**Visit note: large metal servo motor for vehicle steering and arm joints**

The customer runs a fleet of guided vehicles with handling arms and repairs them in its own workshop. It needs a large metal-cased position servo of the 400 kg·cm class, 600 a year. The price should sit in the middle of the market. They will pay for a unit they can mend, but not for showpiece precision.

- **Output:** 39 N·m peak, 12 N·m continuous, 130°/s running free at 24 V, 180° each way. Free play at the output under 0.5°. It must know its angle at switch-on.
- **Side load:** 1,000 N at the face the arm bolts to, together with peak torque.
- **Supply:** 24 V battery (16 to 28 V), fused at 5 A. Loads sometimes drive the shaft back at full torque and speed, and the supply can't take that energy.
- **Commands:** servo pulses or a shared RS-485 bus. The connector gets touched, so it must stand an 8 kV contact discharge (IEC 61000-4-2).
- **Frame:** the body drops through an opening of 101 × 52 mm, which has a slot 20 mm wide and 20 mm long in one end for the cable connection. Four 8 mm mounting holes on 116 × 39 mm. The output axis is upright, on the long centre line, 25.5 mm from the pattern's centre towards the slot.
- **Arm:** 24 mm centre hole, eight M3 screws on a 33 mm circle.
- **Room:** 65 mm below the frame's top face, 55 mm above it, 150 mm overall length. Mass up to 1.3 kg.
- **Surroundings:** dust and splashes.
- **Repair:** the electronics must be changeable without opening the gears.

We have our usual resources: sheet metal, moulding, machining and gear-cutting departments, and outside suppliers for castings, extrusions, pressings, heat treatment, coatings, electronics and standard parts.

## Design

## What the numbers demand

A brushless motor 36 mm across and 35 mm long fits the 52 mm opening upright. It gives 33 mN·m/A and runs at 7,000 rpm on 24 V. I limit it to 4.8 A, under the 5 A fuse, which gives 0.158 N·m.

- Peak torque needs a ratio of at least 39 / (0.158 × 0.78) = 316, with four meshes at about 94% each.
- Speed allows at most 7,000 × 6 / 130 = 323.

The ratio must land between the two. I choose 319.

At 12 N·m the motor takes 12 / (319 × 0.78 × 0.033) = 1.5 A, so its winding heat is about a tenth of that at stall.

At full speed the motor's 4.8 A would all come from the battery. The electronics' 12 V rail can take 7.2 W, and with the other rail and losses I allow 9 W: 4.8 + 9 / 24 = 5.2 A, which is over the fuse. So the controller holds the whole battery current to 4.8 A, which leaves the motor 4.4 A of it. Peak torque then has 4.4 / 4.8 = 92% of the battery's voltage to run on, which costs about 11°/s. Stall torque and free speed lose nothing.

## Getting 319 : 1 into a 52 mm opening

| Choice | Alternative | Why it loses |
|---|---|---|
| Four spur stages | Three spur stages | Equal steps of 6.8 need an 82-tooth last wheel: 0.9 × 82 = 74 mm |
| Spur gears | Worm | At about 40% efficiency, 0.158 × 319 × 0.4 = 20 N·m |
| Motor beside the output | Planetary train over the motor | Ring gears and three planets a stage cost more, and the motor blocks the shaft end where the angle is read |
| Gears above a deck, electronics below | One room for both | A board change would open the greased train |
| Mounting ears on the top case | Ears on the middle case | The side load would cross a joint on its way from the upper bearing to the frame |

The motor stands at one end and the output at the other, with three shafts staggered between them. The wheels overlap at different heights.

## Teeth that share the load

| Stage | Teeth | Module | Face | Tooth force at 39 N·m | Force / (face × module) |
|---|---|---|---|---|---|
| 4, output | 12 : 42 | 0.9 | 17 mm | 2,063 N | 135 MPa |
| 3 | 12 : 51 | 0.6 | 9 mm | 775 N | 144 MPa |
| 2 | 12 : 54 | 0.5 | 4 mm | 220 N | 110 MPa |
| 1, motor | 13 : 62 | 0.4 | 4 mm | 57 N | 35 MPa |

The output force is 39 / 0.0189 m. Each earlier one follows from the ratio and the 6% loss.

Pinions with so few teeth would be undercut, so they are shifted by +0.4 module and the wheels by −0.4. That keeps the centre distances at 24.3, 18.9, 16.5 and 15 mm.

All gears are case-hardened steel. I estimate flank pressure at stall near 1,700 MPa in the last two stages. That is above the endurance limit, so 39 N·m is a short-time rating.

Each pinion but the motor's is cut on its shaft. Its own teeth, shortened, drive the wheel it carries, and a ground step centres that wheel. No keyway weakens these thin shafts.

## Bearings round the output

The output runs in a 6002 above and a 6001 below, with centres 37.5 mm apart. The arm's face is 18.3 mm above the upper bearing's centre. The last mesh pushes with 2,063 / cos 20° = 2,195 N.

- Upper, worst direction: 1,000 × 55.8 / 37.5 + 2,195 × 13 / 37.5 = 2.25 kN, against a static rating of 2.85 kN.
- Lower, worst direction: 1,000 × 18.3 / 37.5 + 2,195 × 24.5 / 37.5 = 1.92 kN, against 2.36 kN.

Both leave a factor near 1.25.

On the third shaft a 608 ball bearing would overlap the 6001, because 11 + 14 = 25 mm exceeds the 24.3 mm centre distance. Bronze bushes 8 × 10 × 8 fit. The lower one sees at most 1.76 kN on 8 × 7.5 mm, or 29 MPa.

The two faster shafts use small ball bearings. At stall the 625 under the second shaft sees up to 825 × 12.5 / 30 + 234 × 5.5 / 30 = 387 N. Some makes are rated no higher than that for static load, so the order asks for 600 N or more, a factor of 1.55. The 606 above it sees up to 825 × 17.5 / 30 + 234 × 24.5 / 30 = 672 N. Common makes are rated near 840 N, a factor of 1.25; the order has yet to ask for that.

## Taking hold of the arm

The horn sits on a 12 mm square. With pressure rising linearly towards the corners, the peak is 39,000 / (4 × 16 × 4.18² / 3) = 105 MPa, which 7075-T6 bears easily. Two set screws on flats take out the 0.03 mm play, and a circlip retains the horn. The hub is 22 mm across and enters the arm's 24 mm hole.

## Knowing the angle, and taking energy back

A magnet on the lower end of the output shaft faces an angle chip on the board, so the angle is absolute within one turn from switch-on. A second magnet on the rotor commutates the motor.

The end points, −180° and +180°, read alike, and a load can move the shaft while the power is off. So two micropower magnetic switches beside the output's angle chip go on counting its turns, fed by a lithium cell on the board. At 5 µA the cell lasts 48 mAh / 0.005 mA = 9,600 hours without power, over a year. These hours add up from one stop to the next: parked 14 hours a day, a vehicle drains the cell in 9,600 / 14 = 686 days, and the workshop then solders in a new one. If it runs flat, the controller won't move the arm until someone has confirmed the turn. The same goes for a new board.

A load driving back at peak returns 39 × 2.27 × 0.78 = 69 W. From 30 V a chopper puts a 12 Ω resistor across the rail: 30² / 12 = 75 W, or 71 W with the resistor 5% high. The resistor is screwed to the finned middle case, which spreads the heat. The controller slows the load once the mean over 10 s passes 25 W. A connected battery would hold the rail below 30 V and take the energy itself, so a MOSFET at the board's inlet, switched as an ideal diode, lets current in only. It drops at most 0.05 V, or 0.3°/s. A Schottky diode's 0.4 V would cost 2.2°/s, and free speed has only 1.7°/s to spare.

## A case that seals and cools

Three aluminium pieces make a body of 100 × 51 × 81.5 mm. Each joint has a 2 mm O-ring in a groove 1.6 mm deep, so it is squeezed by 20%. A lip seal closes the output. Six grooves, 3 mm deep, add cooling surface to the middle case. A silicone pad carries the power stage's heat into the cover.

## How each piece is made at 600 a year

Dies for three castings would not pay back at this volume, and the bearing seats would need machining anyway.

| Piece | Material | Process | What it asks of the shape |
|---|---|---|---|
| Top case, middle case, bottom cover | aluminium 6061-T6 | milled, anodised | rounded pocket corners; seats reached straight from a joint |
| Horn | aluminium 7075-T6 | turned, broached, drilled | a square that runs right through |
| Output shaft with gear | 16MnCr5 | turned, milled, hobbed, hardened, ground | square left unhardened |
| Three pinion shafts | 16MnCr5 | turned, hobbed, hardened, ground | run-out for the hob |
| Three wheels, motor pinion | 16MnCr5 | turned, broached, hobbed, hardened; the wheels' pilot bores ground | through bores |
| Magnet carrier | aluminium 6061-T6 | turned | both ends true to each other |
| Control board | FR4 | etched, assembled | power parts grouped over the pad |
| Thermal pad | silicone | die cut | flat outline |

The motor, bearings, bushes, seals, dowels, screws, circlip, magnets, resistor, backup cell, socket and plugs are bought.

## Wires

A five-pole socket sits in the end wall under the output, in line with the frame's slot. Its wires pass round a tube that guards the turning magnet carrier, then through a notch in the board to a latched plug. The motor and resistor leads use a second plug with a different number of poles. No wire crosses the moving joint. Surge clamps protect the three command lines.

## Building and mending

1. Press the lower bearings and dowels into the middle case. Screw in the motor, resistor and socket.
2. Drop in the output, first, third and second shafts, then grease.
3. Press the lip seal, then the upper bearings, into the top case. Lay the O-ring, lower the top case and tighten its four screws. The dowels stand 17 mm proud and engage before the output journal reaches its bearing at 14.8 mm.
4. Fit the board, plugs and cover, then the horn.

To change the board, undo four cover screws, two plugs and four board screws. The gear room stays shut.

## Check against the brief

| Target | Verdict |
|---|---|
| 39 N·m peak | To be tested; 0.158 × 319 × 0.78 = 39.3 N·m; if the gears lose more, the motor must be one that takes over 4.8 A |
| 12 N·m continuous | To be tested for temperature |
| 130°/s free at 24 V | To be tested with the gears' drag; 7,000 × 6 / 319 = 131.7°/s, less 0.3°/s at the inlet, and slower under load or on a low battery; if drag takes the last 1.4°/s, the motor needs a faster winding, and then over 4.8 A for peak torque |
| 180° each way | Met by the gears, which turn without end; the software limit is still to be written |
| Play under 0.5° | To be tested; tooth thinning gives 0.36° and the bushes' 0.03 mm play about 0.12°, together 0.48°; bearing play and centre distances have to be added, and the teeth thinned less if the sum passes 0.5° |
| Angle at switch-on | To be tested once the board has its chips: the magnet gives the angle between the end points; −180° and +180° themselves read alike, and the turn counter tells them apart for up to 9,600 hours without power in all, then needs a new cell |
| 1,000 N with peak torque | To be tested: the output bearings and the 606 over the second shaft have a factor near 1.25, and the 625 under it has 1.55 |
| 16 to 28 V, 5 A fuse | To be tested: the controller holds the battery to 4.4 A for the motor + 0.4 A for the electronics = 4.8 A, which costs about 11°/s at peak torque |
| Driven back at full load | Good for one full turn in 10 s: 71 W against 69 W for 2.8 s; slowed if repeated sooner; rail voltage and resistor temperature to be tested, as gears that lose less than 6% a mesh return more |
| Pulses or RS-485 | Not shown: both have their poles in the socket, but circuit and software are still to be drawn up and tried |
| 8 kV discharge | To be tested |
| Frame and arm | Met: body 100 × 51 mm in 101 × 52 mm, socket 16.5 mm long and 16.2 mm wide in the 20 × 20 mm slot, all hole patterns as given |
| 65 mm below, 55 mm above | Met: 56.5 and 49.8 mm |
| 150 mm long | Not shown: 133 mm with the socket leaves 17 mm for the cable's plug and bend; a plug that fits, perhaps angled, has to be found |
| 1.3 kg | Estimated at 1.0 kg, perhaps 0.15 kg more; to be weighed |
| Dust and splashes | To be tested |
| Board change with gears shut | Met |
| Middle price | Not costed; our piece costs and suppliers' prices have to be added up before release |

There is no brake, so a load can sink when power is cut, onto someone under the arm. An arm that lifts with this servo needs a brake of its own that grips without power. The manual must say so, and the customer has yet to confirm that its arms have one.

These weak spots stay open:
- There is no hard stop. I must ask the customer whether the frame or arm can carry one; otherwise the servo needs it.
- A single link pinned in one horn hole would pull 39 / 0.0165 = 2,360 N and overload the output bearings. Those holes are for bolting on an arm or flange. If the customer's steering uses such a link, the output needs larger bearings.

The model that follows draws the board with only its plugs and backup cell, without its chips.

design.py (build123d, millimetres) builds the pieces and their assembly, and ends with product, the parts list, where each made piece names the folder of its shop programs. Its other words: bodies: what moves as one, the first standing still; joins: how the copies of a body hold; joints: a tree, each at 0 in the pose drawn; flexible: thin and springy; couples: gears, screws, belts and cables; cables: drawn only; order: each copy with the way it comes from, and how far; show: about six seconds of the product at work; stands: false if it is held, hung or bolted down; mounted: what a wall, door or bench holds; yearly: how many are made in a year; spec: the ratings, loads, sizes and flows of such a product; drives: what moves each axis; tools: tool points with their payload. Part 1 of 2:

FILE: design.py
"""Giant servo of the 400 kg cm class: a brushless motor, four spur stages and a control board in a finned aluminium case."""
import math

from build123d import *


# ---- Case. Heights count from the upper case joint.
LENGTH, WIDTH, CORNER_R = 100, 51, 4.5
TOP_H, MIDDLE_H, COVER_H = 26, 44, 11.5
TOP_CHAMFER, EDGE_BREAK, LEAD_IN = 0.8, 0.4, 0.3
EAR_LENGTH, EAR_T, EAR_R = 132, 5, 3
MOUNT_PITCH, MOUNT_D = (116, 39), 8
GUSSET_T, GUSSET_GAP, GUSSET_TOP, BLEND_R = 2, 8, 23.5, 4
GUSSET_END, EAR_EDGE_START = EAR_LENGTH / 2 - 0.6, LENGTH / 2 - 0.4  # the ears' broken edge passes the gussets' feet and runs out beside the hood
NOTCH, NOTCH_R, NOTCH_EDGE_R, NOTCH_FLOOR, COVER_NOTCH = 7, 3.5, 1, 9.5, 2
SCREW_PITCH, SCREW_D, SCREW_L, SCREW_HOLE, SCREW_KNURLS = (92, 43), 3, 20, 3.4, 30
BOSS_D, SMALL_BOSS_D, BOSS_H = 32, 12.8, 4
GROOVES, GROOVE_W, GROOVE_PITCH, GROOVE_START, GROOVE_DEPTH, CORE_R = 6, 2.8, 5.8, 5.3, 3, 10
RUN_OUT_D, SHORT_GROOVE = 25, (74, 23)  # the outer grooves: their run-out, and their length at full depth on side and end
SLOT_H, SLOT_LENGTH = 1.6, (81, 30.5)  # where the O-ring grooves open through side and end
LIP, RING_GROOVE_W, RING_CORD = (95, 46, 18), 2.6, 2  # length, width and corner radius of the lip in each O-ring
ATTIC, ROOF, OUTPUT_ROOF, DECK, MOTOR_FACE, SUMP, BAY_ROOF = 23.5, 18.5, 15.5, -6, -12, -13.5, -23.5
TOP_POCKET, DECK_POCKET, COVER_POCKET = (94.4, 45.4, 17.7), (92, 43, 16.5), (92, 43, 16.5)
SUMP_R, SUMP_END, SEAT_WALL = 20, 6, 2  # the room of the last mesh, sunk in the deck; the wall round a seat in the roof
COVER_FLOOR, SPIGOT_H, RECESS_H, SPIGOT_PLAY = 1.5, 1.2, 1.5, 0.05
COVER_KEY, COVER_KEY_BLEND, COVER_KEY_GAP = (-48.5, 0, 2.5), 2, 8  # a land in the recess (x, y, radius) and its gap in the spigot
BAY_X, BAY_W, POCKET_R = (-41, 7), 41, 5.5  # the room over the board, and the pockets' inside corners
GUARD_D, GUARD_BORE = 12, 9  # a tube of the case that keeps the wires off the magnet carrier
DOWELS, DOWEL_D, DOWEL_L = [(-8, -19), (39, 13)], 4, 24  # they stand 17 proud and enter the top case before any journal does
DOWEL_SEAT, DOWEL_HOLE, DOWEL_PILOT = (3.98, 7), (4.03, 17.5), 3.8  # diameter and depth in the middle and top case
DOWEL_LANDS = [(-8, -20.5, 5), (41.5, 15, 6.5)]  # x, y, radius
POSTS, POST_D, POST_H, PILLAR_R = [(x, y) for x in (-30, 12) for y in (-17, 17)], 6, 5.5, 4.5
PEGS, PEG_HOLE, PEG_PLAY, PEG_H, PEG_LAND_R = [(-37.5, 12.5), (4, 16.8)], 3, 0.08, 2, 2.5  # they locate the board
BOARD_SCREW_D, BOARD_SCREW_L, POST_THREAD, POST_DRILLED = 2.5, 6, 6, 8
SOCKET_Z, SOCKET_SPOT_D = -30, 19
SOCKET_THREAD, SOCKET_PITCH, SOCKET_CORD, SOCKET_GLAND = 10, 0.75, 1.5, (14, 1.2)
SOCKET_X = GROOVE_DEPTH - LENGTH / 2
GROOVE_Z = [GROOVE_START + k * GROOVE_PITCH - MIDDLE_H for k in range(GROOVES)]
BOSS_TOP = TOP_H + BOSS_H
COVER_BOTTOM = -MIDDLE_H - COVER_H
JOINT_Z = SCREW_D - COVER_NOTCH - COVER_BOTTOM  # the servo stands on the heads of its lower screws

# ---- Spur train, 319 : 1, from the output back to the motor: module, pinion teeth, wheel teeth
STAGES = {4: (0.9, 12, 42), 3: (0.6, 12, 51), 2: (0.5, 12, 54), 1: (0.4, 13, 62)}
SHIFT, BACKLASH, PRESSURE_ANGLE = 0.4, 0.04, 20
TOPPING = 0.1  # modules off the pinions' tips, which leaves a land of 0.4 module or more for the case
OUTPUT = (-25.5, 0)
HORN_ANGLE = 102  # of the flat that lies opposite the small set screw
BEARINGS = {"6002": (15, 32, 9), "6001": (12, 28, 8), "606": (6, 17, 6), "625": (5, 16, 5), "695": (5, 13, 4)}  # bore, outside, width
BUSH_BORE, BUSH_D, BUSH_L, BUSH_PLAY = 8, 10, 8, 0.03  # the third shaft's bronze bushes, 30 MPa at stall
SEAL_D, SEAL_H, SEAL_LIP, SHAFT_HOLE = 21, 3, 0.8, 15.6  # rotary shaft seal 15 x 21 x 3
SEAL_Z = OUTPUT_ROOF + BEARINGS["6002"][2]
PRESS, GAP, END_FLOAT = 0.02, 0.5, 0.15  # each shaft has end float, so that the case screws cannot load the bearings
SEAT_GRIP, RING_PLAY = 0.01, 0.005  # ball bearings sit N7 in the case; the journals are g5, so that the shafts drop in and the top case lifts off
RELIEF_H = 0.2  # keeps an inner ring clear of the case
# Each seat in the case as diameter and depth, then its relief
SEATS = {name: [(outside - SEAT_GRIP, width), ((inside + outside) / 2 + 1, width + RELIEF_H)] for name, (inside, outside, width) in BEARINGS.items()}
SEATS["bush"] = [(BUSH_D - PRESS, BUSH_L)]
JOURNALS = {name: inside - RING_PLAY for name, (inside, _, _) in BEARINGS.items()}
SHOULDER = ROOF - END_FLOAT


def polar(centre, radius, angle):
    return centre[0] + radius * math.cos(math.radians(angle)), centre[1] + radius * math.sin(math.radians(angle))


def centres(stage):
    module, pinion, wheel = STAGES[stage]
    return module * (pinion + wheel) / 2


def tip_d(module, teeth, shift):
    return module * (teeth + 2 + 2 * shift - 2 * TOPPING * (shift > 0))


def meshed(stage, wheel_angle):
    """The angle at which a stage's pinion meshes with its wheel."""
    _, pinion, wheel = STAGES[stage]
    return (HEADING[stage] + 180 + 180 / pinion - (wheel_angle - HEADING[stage]) * wheel / pinion) % (360 / pinion)


HEADING = {4: 6, 3: 17, 2: -95}  # from each wheel to its pinion
THIRD = polar(OUTPUT, centres(4), HEADING[4])
SECOND = polar(THIRD, centres(3), HEADING[3])
FIRST = polar(SECOND, centres(2), HEADING[2])
HEADING[1] = math.degrees(math.asin(-FIRST[1] / centres(1)))  # the motor stands on the centre line
MOTOR = polar(FIRST, centres(1), HEADING[1])
THIRD_ANGLE = meshed(4, HORN_ANGLE)
SECOND_ANGLE = meshed(3, THIRD_ANGLE)
FIRST_ANGLE = meshed(2, SECOND_ANGLE)
MOTOR_ANGLE = meshed(1, FIRST_ANGLE)

# The bearings in the middle and in the top case: name, axis, height of the seat's mouth
LOWER_SEATS = [("6001", OUTPUT, SUMP), ("bush", THIRD, SUMP), ("625", SECOND, DECK), ("695", FIRST, DECK)]
UPPER_SEATS = [("bush", THIRD, ROOF), ("606", SECOND, ROOF), ("695", FIRST, ROOF)]

# ---- Each wheel drives the next pinion by that pinion's shortened teeth, which serve as a spline, and is centred by a ground pilot bore
# that is pressed onto a ground step of the same teeth. Its stage, the spline's smaller and larger diameter, and from and to in height
WHEELS = {"third": (3, 10, 11.2, 4.5, 13.5), "second": (2, 6.6, 7.5, 14, 18), "first": (1, 5.5, 6.2, DECK + GAP, -1.5)}
PILOTS = {"third": (12, 3), "second": (8, 2), "first": (6.6, 2)}  # diameter and length
PILOT_GRIP, PILOT_EDGE, PILOT_RUN_OUT = 0.015, 0.15, 0.2  # the bore is deeper than the step is long
SPLINE_PLAY, SPLINE_TIP_PLAY = 0.06, 0.2  # room for what hardening moves; retaining compound fills it
GEAR_Z, HUB_R = (SUMP + GAP, 4), 0.6  # the output gear, and its blend into the shaft
GEAR_HOLES, GEAR_HOLE_D, GEAR_HOLE_CIRCLE = 8, 5.5, 24  # lighten the output gear
THIRD_COLLAR_D, SECOND_SHANK_D = 9.2, 6.1  # under the teeth's roots, so that the hob runs out
PINION_TIP = {stage: tip_d(module, pinion, SHIFT) for stage, (module, pinion, _) in STAGES.items()}
WHEEL_TIP = {stage: tip_d(module, wheel, -SHIFT) for stage, (module, _, wheel) in STAGES.items()}
SPLINES = {name: larger for name, (_, _, larger, _, _) in WHEELS.items()}
PILOT_STEPS = {name: d + PILOT_GRIP for name, (d, _) in PILOTS.items()}
PILOT_CONES = {name: (PILOT_STEPS[name] - SPLINES[name]) / 2 for name in WHEELS}  # lead from the spline up onto the step

# ---- Horn and output shaft
HORN_Z = BOSS_TOP + 0.3
SKIRT_D, SKIRT_H, DISC_D, DISC_H, HUB_D, HUB_H, HORN_CHAMFER, RIM_CHAMFER = 30, 3, 46, 5, 22, 9, 0.5, 0.8
HORN_H = SKIRT_H + DISC_H + HUB_H
HORN_HOLES, HORN_CIRCLE, HORN_THREAD = 8, 33, 3
SET_SCREW_H, SET_SCREW_L = 12.3, 5  # over the horn's underside
SET_SCREWS = {"Large": (5, -90), "Small": (4, 180)}  # thread, and angle on the horn; each bears on a flat
# The horn sits on a drive square, at 105 MPa at stall: across flats, play, the shaft's and the horn's corners, the root's blend
SQUARE, SQUARE_PLAY, SQUARE_D, SQUARE_HOLE_D, SQUARE_R = 12, 0.03, 14.6, 14.8, 0.5
TIP_D, TIP_CHAMFER, SHAFT_TIP = 11.9, 0.6, HORN_Z + HORN_H + 2.5
CLIP_D, CLIP_GROOVE_W, CLIP_T, CLIP_ANGLE = 11.5, 1.1, 1, 62  # DIN 471 for a shaft of 12 h11
CLIP_Z = HORN_Z + HORN_H + 0.05
SHAFT_THREAD, SHAFT_THREAD_L, SHAFT_DRILLED = 5, 8, 11
WAIST_D, COLLAR_D = 14, 16.6
SHAFT_END = SUMP - BEARINGS["6001"][2]
REGISTER = [(7, 12.5), (6.8, 14)]  # the ground bore for the magnet carrier, and the drilled hole behind it

# Each shaft from its lower end up: a length's diameter, the height of its lower end, and the lead-in on its end that points away from the teeth.
# The last entry is the upper end
SHAFTS = {
    "output": [(JOURNALS["6001"], SHAFT_END, LEAD_IN), (WAIST_D, SUMP, 0), (WHEEL_TIP[4], GEAR_Z[0], 0), (COLLAR_D, GEAR_Z[1], 0),
               (JOURNALS["6002"], OUTPUT_ROOF - END_FLOAT, (JOURNALS["6002"] - SQUARE_D) / 2), (SQUARE_D, HORN_Z, TIP_CHAMFER),
               (TIP_D, HORN_Z + HORN_H - 0.2, TIP_CHAMFER), (0, SHAFT_TIP, 0)],
    "third": [(BUSH_BORE - BUSH_PLAY, SUMP - BUSH_L + GAP, LEAD_IN), (THIRD_COLLAR_D, SUMP, 0), (PINION_TIP[4], GEAR_Z[0], 0),
              (PILOT_STEPS["third"], WHEELS["third"][3], PILOT_CONES["third"]), (SPLINES["third"], WHEELS["third"][3] + PILOTS["third"][1], LEAD_IN),
              (THIRD_COLLAR_D, WHEELS["third"][4], 0), (BUSH_BORE - BUSH_PLAY, SHOULDER, LEAD_IN), (0, ROOF + BUSH_L - GAP, 0)],
    "second": [(JOURNALS["625"], DECK - BEARINGS["625"][2], LEAD_IN), (SECOND_SHANK_D, DECK, 0), (PINION_TIP[3], WHEELS["third"][3] - GAP, 0),
               (PILOT_STEPS["second"], WHEELS["second"][3], PILOT_CONES["second"]), (SPLINES["second"], WHEELS["second"][3] + PILOTS["second"][1], LEAD_IN / 2),
               (JOURNALS["606"], SHOULDER, LEAD_IN), (0, SHOULDER + BEARINGS["606"][2], 0)],
    "first": [(JOURNALS["695"], DECK - BEARINGS["695"][2], LEAD_IN), (SPLINES["first"], DECK, LEAD_IN / 2),
              (PILOT_STEPS["first"], WHEELS["first"][4] - PILOTS["first"][1], PILOT_CONES["first"]), (PINION_TIP[2], WHEELS["first"][4], 0),
              (JOURNALS["695"], SHOULDER, LEAD_IN), (0, SHOULDER + BEARINGS["695"][2], 0)],
}
# The teeth on each shaft: module, number, shift, from, to
TEETH = {"output": (STAGES[4][0], STAGES[4][2], -SHIFT, *GEAR_Z),
         "third": (*STAGES[4][:2], SHIFT, GEAR_Z[0], WHEELS["third"][4]),
         "second": (*STAGES[3][:2], SHIFT, SHAFTS["second"][2][1], SHOULDER),
         "first": (*STAGES[2][:2], SHIFT, DECK, SHOULDER)}

# ---- Motor, sensors and board
MOTOR_D, MOTOR_L, MOTOR_PLAY, PILOT_D, PILOT_H = 36, 35, 0.2, 8, 2
MOTOR_SHAFT_D, MOTOR_SHAFT_FLAT = 25.4 / 8, 2.8  # across the shaft, and over its flat
MOTOR_CIRCLE, MOTOR_SCREW_L, COUNTERBORE_D, COUNTERBORE_H = 25, 6, 6, 3.2
MOTOR_SCREWS = [polar(MOTOR, MOTOR_CIRCLE / 2, angle) for angle in (-90, 0, 90)]
MOTOR_PINION_Z, MOTOR_PINION_H, MOTOR_PINION_BORE, MOTOR_PINION_PILOT = DECK, 5, 3.2, 2.4  # its bore is a D, broached from the pilot
MAGNET_D, MAGNET_H, MAGNET_PLAY, MAGNET_Z = 6, 2.5, 0.05, MOTOR_FACE - MOTOR_L
CARRIER_D, CARRIER_L, STUD_D, STUD_L = 8, SHAFT_END - MAGNET_Z, REGISTER[0][0] - 0.025, REGISTER[0][1] - GAP
BOARD, BOARD_T, BOARD_HOLE = (90, 41, 15.5), 1.6, 2.7
BOARD_NOTCH_X, BOARD_NOTCH_Y, BOARD_NOTCH_R = (-24.5, 8), -13.7, 1  # the leads pass here to the plugs on the underside
BOARD_TOP = -MIDDLE_H - POST_H
BOARD_Z = BOARD_TOP - BOARD_T
PAD_PLACE, PAD, PAD_T, PAD_SQUEEZE = (-5, 1), (28, 9, 2), 1.5, 0.3  # under the bridges
PLINTH_TOP = BOARD_Z - PAD_T + PAD_SQUEEZE
CELL, CELL_D, CELL_H = (-12, 13.3), 12.5, 2.5  # feeds the turn counter while the power is off; it lies clear of the bridges and the leads
INLET, PHASES = (-20.2, -9, 6), (0, -9, 8)  # side-entry Pico-Lock 2.0 headers: x, y, poles
POLE_PITCH, HEADER_H, HEADER_Y, PLUG_Y = 2, 2, (-4.2, 3.4), (-5.7, 1.4)  # y from a header's origin; its mouth faces -y
CUP_CIRCLE, CUP_END, CUP_ANGLE, LEAD_Z, LEAD_PITCH, WIRE_D, SENSOR_WIRE_D, WIRE_BEND_R = 5.6, 10, 18, 2, 2, 1.3, 0.8, 4

# ---- The brake chopper's resistor is screwed to the roof of the bay, with its leads toward the board's notch
RESISTOR, RESISTOR_OHMS, DUMP_POLE, FEED_POLE = (-8.5, 7), 12, 1, 7  # the place of its screw, and its two poles of the motor plug
RESISTOR_BODY, RESISTOR_HOLE, RESISTOR_HEAD = (15.8, 20.7, 5), 3.6, 5.3  # TO-247; the body ends so far behind the hole
RESISTOR_LEAD, RESISTOR_LEAD_PITCH = (1.5, 5, 0.8), 10.16  # as cropped
RESISTOR_SEAT_H, RESISTOR_SEAT_R, RESISTOR_PLAY = 0.6, 3.5, 0.4  # the seat's flanks keep the TO-247 body from turning
RESISTOR_SCREW_L, RESISTOR_WASHER, RESISTOR_THREAD, RESISTOR_DRILLED = 10, (7, 0.5), 6, 7.5
RESISTOR_Z = BAY_ROOF + RESISTOR_SEAT_H

UP = (Align.CENTER, Align.CENTER, Align.MIN)
DOWN = (Align.CENTER, Align.CENTER, Align.MAX)
TAP_DRILL = {2.5: 2.05, 3: 2.5, 4: 3.3, 5: 4.2}


def level(z):
    return Plane.XY.offset(z)


def outward(angle):
    return (*polar((0, 0), 1, angle), 0)


def grown(size, by):
    return size[0] + 2 * by, size[1] + 2 * by, size[2] + by


def pole_x(header, pole):
    x, _, count = header
    return x + POLE_PITCH * ((count + 1) / 2 - pole)


def half_section(points):
    """A face to revolve about z, from (radius, height) corners."""
    with BuildSketch(Plane.XZ) as section:
        with BuildLine():
            Polyline(*points, close=True)
        make_face()
    return section.sketch


def bore(z, way, steps, mouth=LEAD_IN, point=False):
    """The section of a stepped hole that starts at height z and goes up (1) or down (-1). steps: diameter, depth of its end."""
    radius = steps[0][0] / 2
    points, depth = [(0, 0), (radius + mouth, 0)], mouth
    for d, end in steps:
        points += [(d / 2, depth), (d / 2, end)]
        depth = end
    points.append((0, depth + point * steps[-1][0] / 2 / math.tan(math.radians(70))))
    return half_section([(r, z + way * h) for r, h in dict.fromkeys(points)])


def cut_bores(places, section):
    """Takes a revolved hole out of the part in hand at each place."""
    hole = revolve(section, Axis.Z, mode=Mode.PRIVATE)
    with Locations(*places):
        add(hole, mode=Mode.SUBTRACT)


def circles(part, d, z):
    return [edge for edge in part.edges().filter_by(GeomType.CIRCLE) if abs(edge.radius - d / 2) + abs(edge.center().Z - z) < 0.01]


def gear_outline(module, teeth, shift, between=None, thinning=BACKLASH):
    """Involute teeth, the first one on +x. between: the two diameters that a spline of these teeth is cut down to."""
    alpha = math.radians(PRESSURE_ANGLE)
    base = module * teeth / 2 * math.cos(alpha)
    root, tip = (d / 2 for d in between or (module * (teeth - 2.5 + 2 * shift), tip_d(module, teeth, shift)))
    involute = lambda angle: math.tan(angle) - angle
    at_base = (math.pi / 2 + 2 * shift * math.tan(alpha) - thinning / module) / teeth + involute(alpha)
    half = lambda r: math.degrees(at_base - involute(math.acos(min(base / r, 1))))
    start = base if base - root > 0.05 else root
    radii = [start + (tip - start) * f for f in (0, 0.15, 0.4, 0.7, 1)]
    with BuildSketch() as outline:
        with BuildLine():
            for k in range(teeth):
                at = lambda r, angle: polar((0, 0), r, 360 * k / teeth + angle)
                for side in (-1, 1):
                    Spline(*[at(r, side * half(r)) for r in radii])
                    if start > root:
                        Line(at(root, side * half(start)), at(start, side * half(start)))
                ThreePointArc(at(tip, -half(tip)), at(tip, 0), at(tip, half(tip)))
                ThreePointArc(at(root, half(start)), at(root, 180 / teeth), at(root, 360 / teeth - half(start)))
        make_face()
    return outline.sketch


def corner_notches():
    with BuildSketch() as notches:
        with GridLocations(LENGTH, WIDTH, 2, 2):
            RectangleRounded(2 * NOTCH, 2 * NOTCH, NOTCH_R)
    return notches.sketch


def hood_plan(notched=True, gussets=True):
    """The top case over its ears, with the gussets' footprint."""
    with BuildSketch() as plan:
        RectangleRounded(LENGTH, WIDTH, CORNER_R)
        if notched:
            add(corner_notches(), mode=Mode.SUBTRACT)
            fillet([v for v in plan.vertices() if abs(v.X) > LENGTH / 2 - 0.01 or abs(v.Y) > WIDTH / 2 - 0.01], NOTCH_EDGE_R)
        if gussets:
            Rectangle(EAR_LENGTH, GUSSET_GAP + 2 * GUSSET_T)
            fillet([v for v in plan.vertices() if abs(abs(v.X) - LENGTH / 2) < 0.01 and abs(v.Y) < GUSSET_GAP], BLEND_R)
            with GridLocations(EAR_LENGTH, 0, 2, 1):
                SlotOverall(EAR_LENGTH - LENGTH, GUSSET_GAP, mode=Mode.SUBTRACT)
    return plan.sketch


def boss_plan():
    with BuildSketch() as plan:
        with Locations(OUTPUT):
            Circle(BOSS_D / 2)
        with Locations(THIRD):
            Circle(SMALL_BOSS_D / 2)
        big, small = BOSS_D / 2 + BLEND_R, SMALL_BOSS_D / 2 + BLEND_R
        spread = math.degrees(math.acos((big ** 2 + centres(4) ** 2 - small ** 2) / (2 * big * centres(4))))
        blends = [polar(OUTPUT, big, HEADING[4] + side * spread) for side in (-1, 1)]
        Polygon(OUTPUT, blends[0], THIRD, blends[1], align=None)
        with Locations(*blends):
            Circle(BLEND_R, mode=Mode.SUBTRACT)
    return plan.sketch


def pocket_plan(outline, lands, radius):
    """An outline less round lands (x, y, radius), with the inside corners that a cutter leaves."""
    with BuildSketch() as plan:
        add(outline)
        for x, y, land in lands:
            with Locations((x, y)):
                Circle(land, mode=Mode.SUBTRACT)
        offset(amount=-radius)
        offset(amount=radius)
    return plan.sketch


def gear_pocket(size, lands=()):
    with BuildSketch() as outline:
        RectangleRounded(*size)
    return pocket_plan(outline.sketch, [*DOWEL_LANDS, *lands], POCKET_R)


def roof_plan():
    """The gear room beside the collar that holds the upper output bearing."""
    return gear_pocket(TOP_POCKET, [(*OUTPUT, BEARINGS["6002"][1] / 2 + SEAT_WALL)])


def attic_plan():
    """Lightens the roof over the motor."""
    with BuildSketch() as outline:
        RectangleRounded(*TOP_POCKET)
        with Locations((SECOND[0], 0)):
            Rectangle(LENGTH, WIDTH, align=(Align.MAX, Align.CENTER), mode=Mode.SUBTRACT)
    return pocket_plan(outline.sketch, [*DOWEL_LANDS, *[(*axis, SEATS[name][0][0] / 2 + SEAT_WALL) for name, axis, _ in UPPER_SEATS]], POCKET_R)


def sump_plan():
    with BuildSketch() as outline:
        with Locations(OUTPUT):
            Circle(SUMP_R)
            Rectangle(SUMP_END - OUTPUT[0], 2 * SUMP_R, align=(Align.MIN, Align.CENTER))
    x, y, land = DOWEL_LANDS[0]
    return pocket_plan(outline.sketch, [(x, y, land + GAP)], POCKET_R)


def recess_plan():
    """Takes the cover's spigot one way round only."""
    with BuildSketch() as outline:
        RectangleRounded(*grown(LIP, SPIGOT_PLAY))
    return pocket_plan(outline.sketch, [COVER_KEY], COVER_KEY_BLEND)


def ring_groove(overshoot=8):
    """An O-ring's groove: it passes inside the corner posts and is open between them."""
    with BuildSketch() as plan:
        RectangleRounded(*grown(LIP, RING_GROOVE_W))
        Rectangle(SLOT_LENGTH[0], WIDTH + 2 * overshoot)
        Rectangle(LENGTH + 2 * overshoot, SLOT_LENGTH[1])
        RectangleRounded(*LIP, mode=Mode.SUBTRACT)
    return plan.sketch


def bay_plan():
    with BuildSketch() as outline:
        with Locations((sum(BAY_X) / 2, 0)):
            Rectangle(BAY_X[1] - BAY_X[0], BAY_W)
    return pocket_plan(outline.sketch, [*[(x, y, PILLAR_R) for x, y in POSTS if x < BAY_X[1]], *[(*peg, PEG_LAND_R) for peg in PEGS]], POCKET_R)


def resistor_seat():
    width, length, _ = RESISTOR_BODY
    with BuildSketch() as plan:
        with Locations((RESISTOR[0], RESISTOR[1] + RESISTOR_HEAD - length / 2)):
            RectangleRounded(width + RESISTOR_PLAY, length + 2 * RESISTOR_SEAT_R, RESISTOR_SEAT_R)
    return plan.sketch


def ear_plate():
    with BuildPart() as plate:
        with BuildSketch():
            RectangleRounded(EAR_LENGTH, WIDTH, EAR_R)
        extrude(amount=EAR_T)
        chamfer(plate.faces().sort_by(Axis.Z)[-1].edges(), EDGE_BREAK)
        Box(2 * EAR_EDGE_START, WIDTH, EAR_T, align=UP)
    return plate.part


def make_top_case():
    """Origin in the joint face."""
    with BuildPart() as case:
        with BuildSketch():
            RectangleRounded(LENGTH, WIDTH, CORNER_R)
        extrude(amount=NOTCH_FLOOR)
        chamfer(case.faces().sort_by(Axis.Z)[-1].edges(), EDGE_BREAK)  # stays on the corners' arcs only
        Box(LENGTH - 2 * CORNER_R, WIDTH, NOTCH_FLOOR, align=UP)
        Box(LENGTH, WIDTH - 2 * CORNER_R, NOTCH_FLOOR, align=UP)
        extrude(hood_plan(), amount=TOP_H)
        with BuildSketch(Plane.XZ):
            Polygon((LENGTH / 2, GUSSET_TOP), (GUSSET_END, EAR_T), (GUSSET_END, 0), (EAR_LENGTH, 0), (EAR_LENGTH, BOSS_TOP), (LENGTH / 2, BOSS_TOP), align=None)
            mirror(about=Plane.YZ)
        extrude(amount=WIDTH, both=True, mode=Mode.SUBTRACT)
        chamfer(case.faces().sort_by(Axis.Z)[-1].edges(), TOP_CHAMFER)
        add(ear_plate())
        with BuildSketch(level(TOP_H)):
            add(boss_plan())
        extrude(amount=BOSS_H)
        chamfer(case.faces().sort_by(Axis.Z)[-1].edges(), EDGE_BREAK)
        cut_bores(GridLocations(*MOUNT_PITCH, 2, 2).locations, bore(EAR_T, -1, [(MOUNT_D, EAR_T)], EDGE_BREAK))
        with GridLocations(*SCREW_PITCH, 2, 2):
            Cylinder(SCREW_HOLE / 2, NOTCH_FLOOR, align=UP, mode=Mode.SUBTRACT)
        # gear room, bearing seats and dowel holes
        for plan, height in ((gear_pocket(TOP_POCKET), OUTPUT_ROOF), (roof_plan(), ROOF), (attic_plan(), ATTIC)):
            extrude(plan, amount=height, dir=(0, 0, 1), mode=Mode.SUBTRACT)
        cut_bores([OUTPUT], bore(OUTPUT_ROOF, 1, SEATS["6002"][:1]))
        cut_bores([OUTPUT], bore(SEAL_Z, 1, [(SEAL_D, BOSS_TOP - SEAL_LIP - SEAL_Z), (SHAFT_HOLE, BOSS_TOP - SEAL_Z)]))
        for name, axis, z in UPPER_SEATS:
            cut_bores([axis], bore(z, 1, SEATS[name]))
        cut_bores(DOWELS, bore(0, 1, [DOWEL_HOLE, (DOWEL_PILOT, DOWEL_HOLE[1] + 1)], point=True))
    return case.part


def make_middle_case():
    """Origin in the upper joint face."""
    with BuildPart() as case:
        with BuildSketch():
            RectangleRounded(LENGTH, WIDTH, CORNER_R)
        extrude(amount=-MIDDLE_H)
        with BuildSketch(*[level(z) for z in GROOVE_Z[1:-1]]):
            Rectangle(2 * LENGTH, 2 * WIDTH)
            RectangleRounded(LENGTH - 2 * GROOVE_DEPTH, WIDTH - 2 * GROOVE_DEPTH, CORE_R, mode=Mode.SUBTRACT)
        extrude(amount=GROOVE_W, mode=Mode.SUBTRACT)
        with BuildSketch(level(GROOVE_Z[0]), level(GROOVE_Z[-1])):
            with GridLocations(0, WIDTH - 2 * GROOVE_DEPTH + RUN_OUT_D, 1, 2):
                SlotCenterToCenter(SHORT_GROOVE[0], RUN_OUT_D)
            with GridLocations(LENGTH - 2 * GROOVE_DEPTH + RUN_OUT_D, 0, 2, 1):
                SlotCenterToCenter(SHORT_GROOVE[1], RUN_OUT_D, rotation=90)
        extrude(amount=GROOVE_W, mode=Mode.SUBTRACT)
        extrude(ring_groove(), amount=SLOT_H, dir=(0, 0, -1), mode=Mode.SUBTRACT)
        # the corner posts are tapped through into the nearest open groove
        corners = GridLocations(*SCREW_PITCH, 2, 2).locations
        cut_bores(corners, bore(0, -1, [(SCREW_D, -GROOVE_Z[-2] - GROOVE_W)], 0))
        cut_bores(corners, bore(-MIDDLE_H, 1, [(SCREW_D, MIDDLE_H + GROOVE_Z[1])], 0))
        # gear deck
        extrude(gear_pocket(DECK_POCKET), amount=-DECK, dir=(0, 0, -1), mode=Mode.SUBTRACT)
        with BuildSketch(level(SUMP)):
            add(sump_plan())
        extrude(amount=DECK - SUMP, mode=Mode.SUBTRACT)
        for name, axis, z in LOWER_SEATS:
            cut_bores([axis], bore(z, -1, SEATS[name]))
        cut_bores([MOTOR], bore(DECK, -1, [(PILOT_D, DECK - MOTOR_FACE)], 0))
        cut_bores(MOTOR_SCREWS, bore(DECK, -1, [(COUNTERBORE_D, COUNTERBORE_H), (SCREW_HOLE, DECK - MOTOR_FACE)], 0))
        cut_bores(DOWELS, bore(0, -1, [DOWEL_SEAT, (DOWEL_PILOT, DOWEL_SEAT[1] + 1)], point=True))
        # recess for the cover's spigot, motor chamber, bay with the guard, and the board's posts and pegs
        floor = RECESS_H - MIDDLE_H
        with BuildSketch(level(-MIDDLE_H)):
            add(recess_plan())
        extrude(amount=RECESS_H, mode=Mode.SUBTRACT)
        cut_bores([MOTOR], bore(floor, 1, [(MOTOR_D + MOTOR_PLAY, MOTOR_FACE - floor)]))
        with BuildSketch(level(floor)):
            add(bay_plan())
            with Locations(OUTPUT):
                Circle(GUARD_D / 2, mode=Mode.SUBTRACT)
        extrude(amount=BAY_ROOF - floor, mode=Mode.SUBTRACT)
        cut_bores([OUTPUT], bore(SHAFT_END - RELIEF_H, -1, [(GUARD_BORE, SHAFT_END - floor)]))
        with Locations(*[(*peg, BOARD_TOP - PEG_H) for peg in PEGS]):
            add(pin(PEG_HOLE - PEG_PLAY, floor - BOARD_TOP + PEG_H + GAP, LEAD_IN))
        with BuildSketch(level(BOARD_TOP)):
            with Locations(*POSTS):
                Circle(POST_D / 2)
        extrude(amount=floor - BOARD_TOP)
        cut_bores(POSTS, bore(BOARD_TOP, 1, [(BOARD_SCREW_D, POST_THREAD), (TAP_DRILL[BOARD_SCREW_D], POST_DRILLED)], 0, True))
        # seat and blind thread of the brake resistor
        with BuildSketch(level(BAY_ROOF)):
            add(resistor_seat())
        extrude(amount=RESISTOR_SEAT_H, mode=Mode.SUBTRACT)
        chamfer([edge for edge in case.edges(Select.LAST) if abs(edge.center().Z - BAY_ROOF) < 0.01], LEAD_IN)
        cut_bores([RESISTOR], bore(RESISTOR_Z, 1, [(SCREW_D, RESISTOR_THREAD), (TAP_DRILL[SCREW_D], RESISTOR_DRILLED)], 0, True))
        # seat of the socket
        port = Plane((SOCKET_X, 0, SOCKET_Z), z_dir=(1, 0, 0)).location
        cut_bores([port], bore(-GROOVE_DEPTH, 1, [(SOCKET_SPOT_D, GROOVE_DEPTH), (SOCKET_GLAND[0], GROOVE_DEPTH + SOCKET_GLAND[1]),
                                                  (SOCKET_THREAD, BAY_X[0] + LENGTH / 2)], 0))
    return case.part


def make_bottom_cover():
    """Origin in the joint face."""
    with BuildPart() as cover:
        with BuildSketch():
            RectangleRounded(LENGTH, WIDTH, CORNER_R)
        extrude(amount=-COVER_H)
        with BuildSketch(level(-COVER_H)):
            add(corner_notches())
        extrude(amount=COVER_NOTCH, mode=Mode.SUBTRACT)
        chamfer(cover.faces().sort_by(Axis.Z)[0].edges(), EDGE_BREAK)
        extrude(ring_groove(), amount=SLOT_H, dir=(0, 0, -1), mode=Mode.SUBTRACT)
        with GridLocations(*SCREW_PITCH, 2, 2):
            Cylinder(SCREW_HOLE / 2, COVER_H, align=DOWN, mode=Mode.SUBTRACT)
        # spigot with its gap, pocket and the plinth for the thermal pad
        with BuildSketch():
            RectangleRounded(*LIP)
        extrude(amount=SPIGOT_H)
        chamfer(cover.faces().sort_by(Axis.Z)[-1].edges(), LEAD_IN)
        with Locations(COVER_KEY[:2]):
            Box(COVER_KEY_GAP, COVER_KEY_GAP, SPIGOT_H, align=UP, mode=Mode.SUBTRACT)
        with BuildSketch(level(COVER_FLOOR - COVER_H)):
            RectangleRounded(*COVER_POCKET)
        extrude(amount=COVER_H, mode=Mode.SUBTRACT)
        with BuildSketch(level(COVER_FLOOR - COVER_H)):
            with Locations(PAD_PLACE):
                RectangleRounded(*PAD)
        extrude(amount=PLINTH_TOP - COVER_BOTTOM - COVER_FLOOR)
    return cover.part


HORN_PROFILE = [(SKIRT_D / 2 - LEAD_IN, 0), (SKIRT_D / 2, LEAD_IN), (SKIRT_D / 2, SKIRT_H), (DISC_D / 2 - HORN_CHAMFER, SKIRT_H),
                (DISC_D / 2, SKIRT_H + HORN_CHAMFER), (DISC_D / 2, SKIRT_H + DISC_H - RIM_CHAMFER), (DISC_D / 2 - RIM_CHAMFER, SKIRT_H + DISC_H),
                (HUB_D / 2, SKIRT_H + DISC_H), (HUB_D / 2, HORN_H - HORN_CHAMFER), (HUB_D / 2 - HORN_CHAMFER, HORN_H)]


def square_hole():
    """The horn's broached square, with its corners cut off"""
    with BuildSketch() as hole:
        Rectangle(SQUARE, SQUARE)
        Rectangle(SQUARE_HOLE_D, SQUARE_HOLE_D, rotation=45, mode=Mode.INTERSECT)
    return hole.sketch


def make_horn():
    with BuildPart() as horn:
        revolve(half_section([(0, 0), *HORN_PROFILE, (0, HORN_H)]), Axis.Z)
        fillet(circles(horn, HUB_D, SKIRT_H + DISC_H), HUB_R)
        extrude(square_hole(), amount=HORN_H, mode=Mode.SUBTRACT)
        chamfer(horn.faces().sort_by(Axis.Z)[0].inner_wires()[0].edges(), HORN_CHAMFER)
        cut_bores(PolarLocations(HORN_CIRCLE / 2, HORN_HOLES).locations, bore(SKIRT_H + DISC_H, -1, [(HORN_THREAD, DISC_H)]))
        for thread, angle in SET_SCREWS.values():
            cut_bores([Plane((0, 0, SET_SCREW_H), z_dir=outward(angle)).location], bore(HUB_D / 2, -1, [(thread, HUB_D / 2)]))
    return horn.part


def shaft_lengths(name):
    """The outline of each length of a shaft, as (radius, height) from its lower end up."""
    steps, outlines = SHAFTS[name], []
    crest = steps.index(max(steps))
    for k, ((d, z0, lead), (_, z1, _)) in enumerate(zip(steps, steps[1:])):
        below, above = (lead, 0) if k < crest else (0, lead)
        outlines.append(list(dict.fromkeys([(d / 2 - below, z0), (d / 2, z0 + below), (d / 2, z1 - above), (d / 2 - above, z1)])))
    return outlines


def shaft_section(name):
    corners = [(round(r, 4), z) for outline in shaft_lengths(name) for r, z in outline]
    return half_section(list(dict.fromkeys([(0, corners[0][1]), *corners, (0, corners[-1][1])])))


def cut_teeth(module, teeth, shift, z0, z1):
    """Takes the tooth gaps out of the part in hand."""
    with BuildSketch(level(z0)) as gaps:
        Circle(tip_d(module, teeth, shift) / 2 + module)
        add(gear_outline(module, teeth, shift), mode=Mode.SUBTRACT)
    extrude(gaps.sketch, amount=z1 - z0, mode=Mode.SUBTRACT)


def round_the_square():
    """What is milled off the output shaft for the horn's seat"""
    with BuildPart() as waste:
        with BuildSketch(level(HORN_Z)):
            Circle(SQUARE_D)
            Rectangle(SQUARE - SQUARE_PLAY, SQUARE - SQUARE_PLAY, mode=Mode.SUBTRACT)
        extrude(amount=HORN_H)
        fillet(waste.faces().sort_by(Axis.Z)[0].inner_wires()[0].edges(), SQUARE_R)
    return waste.part


def make_output_shaft():
    """One piece with the output gear. Like all shafts, its origin lies on its axis in the plane of the upper joint."""
    with BuildPart() as shaft:
        revolve(shaft_section("output"), Axis.Z)
        fillet(circles(shaft, COLLAR_D, GEAR_Z[1]), HUB_R)
        add(round_the_square(), mode=Mode.SUBTRACT)
        with BuildSketch(level(CLIP_Z)):
            Circle(TIP_D)
            Circle(CLIP_D / 2, mode=Mode.SUBTRACT)
        extrude(amount=CLIP_GROOVE_W, mode=Mode.SUBTRACT)
        cut_bores([(0, 0)], bore(SHAFT_TIP, -1, [(SHAFT_THREAD, SHAFT_THREAD_L), (TAP_DRILL[SHAFT_THREAD], SHAFT_DRILLED)], point=True))
        cut_bores([(0, 0)], bore(SHAFT_END, 1, REGISTER, point=True))
        cut_bores(PolarLocations(GEAR_HOLE_CIRCLE / 2, GEAR_HOLES).locations, bore(GEAR_Z[0], 1, [(GEAR_HOLE_D, GEAR_Z[1] - GEAR_Z[0])], 0))
        cut_teeth(*TEETH["output"])
    return shaft.part


def pinion_shaft(name):
    """A pinion cut on its shaft"""
    with BuildPart() as shaft:
        revolve(shaft_section(name), Axis.Z)
        cut_teeth(*TEETH[name])
    return shaft.part


def spline_hole(name):
    """A wheel's bore: the teeth of the pinion that carries it, shortened."""
    return gear_outline(*TEETH[name][:3], between=(WHEELS[name][1], SPLINES[name] + SPLINE_TIP_PLAY), thinning=BACKLASH - SPLINE_PLAY)


def wheel(name):
    """A plain wheel, with the mouth of its pilot bore at z = 0"""
    stage, *_, z0, z1 = WHEELS[name]
    module, _, teeth = STAGES[stage]
    with BuildPart() as gear:
        extrude(gear_outline(module, teeth, -SHIFT), amount=z1 - z0)
        cut_bores([(0, 0)], bore(0, 1, [(PILOTS[name][0], PILOTS[name][1] + PILOT_RUN_OUT)], PILOT_EDGE))
        extrude(spline_hole(name), amount=z1 - z0, mode=Mode.SUBTRACT)
    return gear.part


def make_third_pinion():
    return pinion_shaft("third")


def make_second_pinion():
    return pinion_shaft("second")


def make_first_pinion():
    return pinion_shaft("first")


def make_third_wheel():
    return wheel("third")


def make_second_wheel():
    return wheel("second")


def make_first_wheel():
    return wheel("first")


def flatted(d):
    """The section of the motor's shaft, or of a hole for it; the flat faces +x."""
    with BuildSketch() as section:
        Circle(d / 2)
        with Locations((d / 2 - MOTOR_SHAFT_D + MOTOR_SHAFT_FLAT, 0)):
            Rectangle(d, d, align=(Align.MIN, Align.CENTER), mode=Mode.SUBTRACT)
    return section.sketch


def make_motor_pinion():
    with BuildPart() as pinion:
        extrude(gear_outline(*STAGES[1][:2], SHIFT), amount=MOTOR_PINION_H)
        extrude(flatted(MOTOR_PINION_BORE), amount=MOTOR_PINION_H, mode=Mode.SUBTRACT)
    return pinion.part


def make_magnet_carrier():
    """Its stud centres it in the output shaft, and it holds the magnet over the board. Origin in its shoulder"""
    with BuildPart() as carrier:
        Cylinder(CARRIER_D / 2, CARRIER_L, align=DOWN)
        Cylinder(STUD_D / 2, STUD_L, align=UP)
        chamfer(circles(carrier, STUD_D, STUD_L) + circles(carrier, CARRIER_D, -CARRIER_L), LEAD_IN)
        cut_bores([(0, 0)], bore(-CARRIER_L, 1, [(MAGNET_D + MAGNET_PLAY, MAGNET_H)]))
    return carrier.part


def board_plan():
    with BuildSketch() as plan:
        RectangleRounded(*BOARD)
        with Locations((sum(BOARD_NOTCH_X) / 2, BOARD_NOTCH_Y)):
            RectangleRounded(BOARD_NOTCH_X[1] - BOARD_NOTCH_X[0], BOARD[1], BOARD_NOTCH_R, align=(Align.CENTER, Align.MAX), mode=Mode.SUBTRACT)
    return plan.sketch


def make_control_board():
    with BuildPart() as board:
        with BuildSketch():
            add(board_plan())
            with Locations(*POSTS):
                Circle(BOARD_HOLE / 2, mode=Mode.SUBTRACT)
            with Locations(*PEGS):
                Circle(PEG_HOLE / 2, mode=Mode.SUBTRACT)
        extrude(amount=BOARD_T)
    return board.part


def make_thermal_pad():
    with BuildPart() as pad:
        with BuildSketch():
            RectangleRounded(*PAD)
        extrude(amount=PAD_T)
    return pad.part


# ---- Bought parts
def make_motor_stator():
    """Origin in the mounting face"""
    way = MOTOR_SHAFT_D / 2 + 0.05
    with BuildPart() as stator:
        Cylinder(MOTOR_D / 2, MOTOR_L, align=DOWN)
        Cylinder(PILOT_D / 2 - 0.01, PILOT_H, align=UP)
        chamfer([e for e in stator.edges().filter_by(GeomType.CIRCLE) if e.radius > MOTOR_CIRCLE / 2 or e.center().Z > 1], GAP)
        revolve(half_section([(0, PILOT_H), (way, PILOT_H), (way, -6), (9, -6), (9, -30), (4.05, -30), (4.05, -MOTOR_L), (0, -MOTOR_L)]), Axis.Z, mode=Mode.SUBTRACT)
        with PolarLocations(MOTOR_CIRCLE / 2, 4):
            Cylinder(SCREW_D / 2, 5, align=DOWN, mode=Mode.SUBTRACT)
        with Locations((-MOTOR_D / 2, 0, LEAD_Z - MOTOR_L)):
            Box(3, 5.5 * LEAD_PITCH, 2.4)  # grommet of the three phase leads and the thermistor's two
    return stator.part


def make_motor_rotor():
    shaft, step = MOTOR_SHAFT_D / 2, MOTOR_PINION_Z - MOTOR_FACE
    with BuildPart() as rotor:
        revolve(half_section([(0, step), (shaft, step), (shaft, -6.05), (8.5, -6.05), (8.5, -29.95), (4, -29.95), (4, -MOTOR_L), (0, -MOTOR_L)]), Axis.Z)
        with BuildSketch(level(step)):
            add(flatted(MOTOR_SHAFT_D))
        extrude(amount=MOTOR_PINION_H)
        chamfer(rotor.faces().sort_by(Axis.Z)[-1].edges(), LEAD_IN)
        cut_bores([(0, 0)], bore(-MOTOR_L, 1, [(MAGNET_D + MAGNET_PLAY, MAGNET_H)], 0))
    return rotor.part


def ring(bore_d, outside_d, width, edge=0.0):
    with BuildPart() as part:
        with BuildSketch():
            Circle(outside_d / 2)
            Circle(bore_d / 2, mode=Mode.SUBTRACT)
        extrude(amount=width)
        if edge:
            chamfer(part.edges().filter_by(GeomType.CIRCLE).group_by(SortBy.RADIUS)[-1], edge)
    return part.part

def bearing_rings(name):
    bore_d, outside_d, width = BEARINGS[name]
    split = bore_d + 0.32 * (outside_d - bore_d)
    return ring(bore_d, split, width), ring(split + 0.5, outside_d, width, LEAD_IN)


def make_shaft_seal():
    inner, outer = BEARINGS["6002"][0] / 2, SEAL_D / 2 + PRESS
    with BuildPart() as seal:
        revolve(half_section([(outer, 0), (outer, SEAL_H), (inner + 0.6, SEAL_H), (inner - 0.05, 0.9), (inner - 0.05, 0.4), (inner + 0.8, 0.4),
                              (inner + 1.5, 2), (outer - 0.9, 2), (outer - 0.9, 0)]), Axis.Z)
    return seal.part


def make_case_seal():
    """An O-ring as it lies round its lip, stretched 2.5%."""
    length, width, radius = grown(LIP, RING_CORD / 2)
    with BuildPart() as seal:
        with BuildSketch(mode=Mode.PRIVATE) as path:
            RectangleRounded(length, width, radius)
        with BuildSketch(Plane.YZ):
            with Locations((width / 2, 0)):
                Circle(RING_CORD / 2)
        sweep(path=path.sketch.wire())
    return seal.part


def make_socket_seal():
    with BuildPart() as seal:
        Torus((SOCKET_THREAD + SOCKET_CORD) / 2, SOCKET_CORD / 2)
    return seal.part


def make_socket():
    """Five-pole panel socket with a coupling nut. Origin in its flange's seat; the thread points to -z."""
    with BuildPart() as socket:
        Cylinder(SOCKET_THREAD / 2, 7, align=DOWN)
        Cylinder(8, 1.2, align=UP)
        Cylinder(5, 13, align=UP)
        for flats, z, height in ((14, 1.2, 4.3), (13, 8, 5.5)):
            with BuildSketch(level(z)):
                RegularPolygon(flats / 2, 6, major_radius=False)
            extrude(amount=height)
        with Locations(level(13.5)):
            Cylinder(6.25, 6.5, align=UP)
        fillet(socket.faces().sort_by(Axis.Z)[-1].edges(), 1.5)
        with BuildSketch(level(20)):  # the mouth, with its insert and contacts
            Circle(4.5)
            Circle(3.8, mode=Mode.SUBTRACT)
            with PolarLocations(CUP_CIRCLE / 2 - 0.4, 5, CUP_ANGLE):
                Circle(0.55)
        extrude(amount=-6, mode=Mode.SUBTRACT)
        with PolarLocations(CUP_CIRCLE / 2, 5, CUP_ANGLE):
            Cylinder(0.9, CUP_END, align=DOWN)  # solder cups
    return socket.part


def hex_socket(z, flats, depth):
    with BuildSketch(level(z)) as key:
        RegularPolygon(flats / 2, 6, major_radius=False)
    extrude(key.sketch, amount=-depth, mode=Mode.SUBTRACT)


def cap_screw(d, length, knurls=0):
    head_d, key = {2.5: (4.5, 2), 3: (5.5, 2.5)}[d]
    with BuildPart() as screw:
        Cylinder(head_d / 2, d, align=UP)
        Cylinder(d / 2, length, align=DOWN)
        chamfer(screw.faces().sort_by(Axis.Z)[-1].edges() + screw.faces().sort_by(Axis.Z)[0].edges(), d / 10)
        hex_socket(d, key, 0.55 * d)
        if knurls:
            with BuildSketch(level(d / 6)):
                with PolarLocations(head_d / 2, knurls):
                    RegularPolygon(d / 20, 4)
            extrude(amount=d, mode=Mode.SUBTRACT)
    return screw.part


def make_resistor_screw():
    """Origin under its captive spring washer, which lies flat once tight"""
    washer_d, washer_t = RESISTOR_WASHER
    with BuildPart() as screw:
        Cylinder(washer_d / 2, washer_t, align=UP)
        with Locations((0, 0, washer_t)):
            add(cap_screw(SCREW_D, RESISTOR_SCREW_L))
    return screw.part


def make_brake_resistor():
    """TO-247. Origin in its ceramic base, on the axis of its hole; the leads point to -y"""
    _, length, height = RESISTOR_BODY
    with BuildPart() as resistor:
        with Locations((0, RESISTOR_HEAD)):
            Box(*RESISTOR_BODY, align=(Align.CENTER, Align.MAX, Align.MAX))
        with Locations((0, RESISTOR_HEAD - length, -height / 2)):
            with GridLocations(RESISTOR_LEAD_PITCH, 0, 2, 1):
                Box(*RESISTOR_LEAD, align=(Align.CENTER, Align.MAX, Align.CENTER))
        Cylinder(RESISTOR_HOLE / 2, height, align=DOWN, mode=Mode.SUBTRACT)
    return resistor.part


def set_screw(d, length):
    with BuildPart() as screw:
        Cylinder(d / 2, length, align=DOWN)
        chamfer(screw.faces().sort_by(Axis.Z)[0].edges(), 0.12 * d)
        hex_socket(0, d / 2, 0.4 * length)
    return screw.part


def pin(d, length, edge):
    with BuildPart() as part:
        Cylinder(d / 2, length, align=UP)
        chamfer(part.edges().filter_by(GeomType.CIRCLE), edge)
    return part.part


def make_circlip():
    """DIN 471, 12 x 1, with its gap on +x."""
    with BuildPart() as clip:
        with BuildSketch():
            with Locations((-0.4, 0)):
                Circle(7.2)
            with PolarLocations(7.3, 2, start_angle=-27, angular_range=108):
                RectangleRounded(3.6, 4, 1.2)
            with PolarLocations(7.5, 2, start_angle=-27, angular_range=108):
                Circle(0.85, mode=Mode.SUBTRACT)
            Circle(CLIP_D / 2, mode=Mode.SUBTRACT)
            Rectangle(CLIP_D, 2.8, align=(Align.MIN, Align.CENTER), mode=Mode.SUBTRACT)
        extrude(amount=CLIP_T)
    return clip.part


def header(count):
    """Side-entry header on z = 0, with a window in each side for the plug's latches"""
    half, (mouth, back) = POLE_PITCH * count / 2, HEADER_Y
    with BuildPart() as part:
        with Locations((0, mouth)):
            Box(2 * half + 4, back - mouth, HEADER_H, align=(Align.CENTER, Align.MIN, Align.MIN))
        with Locations((0, PLUG_Y[1], HEADER_H / 2)):
            Box(2 * half + 2.4, PLUG_Y[1] - mouth, HEADER_H - 0.4, align=(Align.CENTER, Align.MAX, Align.CENTER), mode=Mode.SUBTRACT)
        with Locations((0, 0.2, HEADER_H / 2)):
            Box(2 * half + 4, 2, HEADER_H - 0.4, mode=Mode.SUBTRACT)
    return part.part


def plug(count):
    """The plug with its two latch arms"""
    half, (rear, nose) = POLE_PITCH * count / 2, PLUG_Y
    side = [(0, rear), (1.15, rear), (1.15, -0.75), (1.55, -0.75), (1.15, 0.8), (0.65, 0.8), (0.65, rear + 1), (0, rear + 1)]
    with BuildPart() as part:
        with BuildSketch(level(0.25)):
            Polygon(*[(half + x, y) for x, y in side], align=None)
            mirror(about=Plane.YZ)
            with Locations((0, rear)):
                Rectangle(2 * half, nose - rear, align=(Align.CENTER, Align.MIN))
        extrude(amount=HEADER_H - 0.5)
    return part.part


def at(place, z, angle=0):
    """On an upright axis, z over the upper joint."""
    return Location((place[0], place[1], JOINT_Z + z), (0, 0, angle))


FLIP = Rotation(180, 0, 0)
CORNERS = [(sx * SCREW_PITCH[0] / 2, sy * SCREW_PITCH[1] / 2) for sx, sy in ((-1, -1), (-1, 1), (1, 1), (1, -1))]
ON_OUTPUT = at(OUTPUT, 0, HORN_ANGLE)
ON_THIRD, ON_SECOND, ON_FIRST = at(THIRD, 0, THIRD_ANGLE), at(SECOND, 0, SECOND_ANGLE), at(FIRST, 0, FIRST_ANGLE)
ON_SOCKET = at((SOCKET_X, 0), SOCKET_Z) * Rotation(0, -90, 0)
ON_INLET, ON_PHASES = (at(place, BOARD_Z) * Rotation(0, 180, 0) for place in (INLET, PHASES))


def set_screw_place(name):
    return Rotation(0, 0, SET_SCREWS[name][1]) * Pos((SQUARE - SQUARE_PLAY) / 2 + SET_SCREW_L, 0, HORN_Z + SET_SCREW_H) * Rotation(0, 90, 0)


if __name__ == "__main__":
    inner, outer = ({name: bearing_rings(name)[k] for name in BEARINGS} for k in (0, 1))
    small_places = [at(FIRST, z) for z in (DECK - BEARINGS["695"][2], ROOF)]
    bush = ring(BUSH_BORE, BUSH_D, BUSH_L, LEAD_IN)
    case_screw, motor_screw, board_screw = cap_screw(SCREW_D, SCREW_L, SCREW_KNURLS), cap_screw(SCREW_D, MOTOR_SCREW_L), cap_screw(BOARD_SCREW_D, BOARD_SCREW_L)
    dowel, magnet, case_seal = pin(DOWEL_D, DOWEL_L, EDGE_BREAK), pin(MAGNET_D, MAGNET_H, 0.15), make_case_seal()
    assembly = Compound(children=[
        at((0, 0), 0) * make_middle_case(),  # Middle case-1
        at((0, 0), 0) * make_top_case(),  # Top case-1
        at((0, 0), -MIDDLE_H) * make_bottom_cover(),  # Bottom cover-1
        *[at((0, 0), z - SLOT_H / 2) * case_seal for z in (0, -MIDDLE_H)],  # Case seal
        *[at(corner, NOTCH_FLOOR) * case_screw for corner in CORNERS],  # Case screw
        *[at(corner, COVER_BOTTOM + COVER_NOTCH) * FLIP * case_screw for corner in CORNERS],  # Case screw
        *[at(place, -DOWEL_SEAT[1]) * dowel for place in DOWELS],  # Dowel
        ON_OUTPUT * make_output_shaft(),  # Output shaft-1
        ON_OUTPUT * Pos(0, 0, HORN_Z) * make_horn(),  # Horn-1
        ON_OUTPUT * set_screw_place("Large") * set_screw(SET_SCREWS["Large"][0], SET_SCREW_L),  # Large set screw-1
        ON_OUTPUT * set_screw_place("Small") * set_screw(SET_SCREWS["Small"][0], SET_SCREW_L),  # Small set screw-1
        at(OUTPUT, CLIP_Z, CLIP_ANGLE) * make_circlip(),  # Circlip-1
        ON_OUTPUT * Pos(0, 0, SHAFT_END) * make_magnet_carrier(),  # Magnet carrier-1
        *[at(axis, MAGNET_Z) * magnet for axis in (OUTPUT, MOTOR)],  # Sensor magnet
        at(OUTPUT, OUTPUT_ROOF) * inner["6002"],  # Upper bearing inner-1
        at(OUTPUT, OUTPUT_ROOF) * outer["6002"],  # Upper bearing outer-1
        at(OUTPUT, SHAFT_END) * inner["6001"],  # Lower bearing inner-1
        at(OUTPUT, SHAFT_END) * outer["6001"],  # Lower bearing outer-1
        at(OUTPUT, BOSS_TOP - SEAL_LIP - SEAL_H) * make_shaft_seal(),  # Shaft seal-1
        ON_THIRD * make_third_pinion(),  # Third pinion-1
        ON_THIRD * Pos(0, 0, WHEELS["third"][3]) * make_third_wheel(),  # Third wheel-1
        *[at(THIRD, z) * bush for z in (SUMP - BUSH_L, ROOF)],  # Bush
        ON_SECOND * make_second_pinion(),  # Second pinion-1
        ON_SECOND * Pos(0, 0, WHEELS["second"][3]) * make_second_wheel(),  # Second wheel-1
        at(SECOND, DECK - BEARINGS["625"][2]) * inner["625"],  # Deck bearing inner-1
        at(SECOND, DECK - BEARINGS["625"][2]) * outer["625"],  # Deck bearing outer-1
        at(SECOND, ROOF) * inner["606"],  # Roof bearing inner-1
        at(SECOND, ROOF) * outer["606"],  # Roof bearing outer-1
        ON_FIRST * make_first_pinion(),  # First pinion-1
        ON_FIRST * Pos(0, 0, WHEELS["first"][4]) * FLIP * make_first_wheel(),  # First wheel-1
        *[place * inner["695"] for place in small_places],  # Small bearing inner
        *[place * outer["695"] for place in small_places],  # Small bearing outer
        at(MOTOR, MOTOR_FACE) * make_motor_stator(),  # Motor stator-1
        at(MOTOR, MOTOR_FACE, MOTOR_ANGLE) * make_motor_rotor(),  # Motor rotor-1
        at(MOTOR, MOTOR_PINION_Z, MOTOR_ANGLE) * make_motor_pinion(),  # Motor pinion-1
        *[at(place, DECK - COUNTERBORE_H) * motor_screw for place in MOTOR_SCREWS],  # Motor screw
        at((0, 0), BOARD_Z) * make_control_board(),  # Control board-1
        at(CELL, BOARD_TOP) * pin(CELL_D, CELL_H, LEAD_IN),  # Backup cell-1
        *[at(post, BOARD_Z) * FLIP * board_screw for post in POSTS],  # Board screw
        at(PAD_PLACE, PLINTH_TOP) * make_thermal_pad(),  # Thermal pad-1
        at(RESISTOR, RESISTOR_Z) * make_brake_resistor(),  # Brake resistor-1
        at(RESISTOR, RESISTOR_Z - RESISTOR_BODY[2]) * FLIP * make_resistor_screw(),  # Resistor screw-1
        ON_INLET * header(INLET[2]),  # Inlet header-1
        ON_INLET * plug(INLET[2]),  # Inlet plug-1
        ON_PHASES * header(PHASES[2]),  # Motor header-1
        ON_PHASES * plug(PHASES[2]),  # Motor plug-1
        ON_SOCKET * make_socket(),  # Socket-1
        ON_SOCKET * Pos(0, 0, -SOCKET_GLAND[1] / 2) * make_socket_seal(),  # Socket seal-1
    ])


def point(x, y, z):
    return [x, y, JOINT_Z + z]


def numbered(name, *numbers):
    return [f"{name}-{n}" for n in numbers]


def into_plug(header, pole):
    """A wire's last stretch: down through the board's notch, and round into its plug on the underside."""
    x, y, z = pole_x(header, pole), header[1] + PLUG_Y[0], BOARD_Z - HEADER_H / 2
    return [["frame", point(x, y - WIRE_BEND_R, z + WIRE_BEND_R), [0, 0, -1]], ["frame", point(x, y, z), [0, 1, 0]]]


def inlet_wire(cup, pole, height, finish):
    """From a solder cup of the socket, round the guard at its own height, and into its pole of the inlet plug."""
    z, y = polar((SOCKET_Z, 0), CUP_CIRCLE / 2, CUP_ANGLE + 72 * cup)
    return {"d": WIRE_D, "finish": finish, "through": [
        ["frame", point(SOCKET_X + CUP_END, y, z), [1, 0, 0]],
        ["frame", point(OUTPUT[0] - 7.2, y - 4.5, z), [0.15, -1, 0]],
        ["frame", point(OUTPUT[0] - 2, -12, height), [1, -0.4, -0.3]],
        ["frame", point(pole_x(INLET, pole) + 0.5, -17.5, RECESS_H - MIDDLE_H + 2), [0, -0.3, -1]],
        *into_plug(INLET, pole)]}
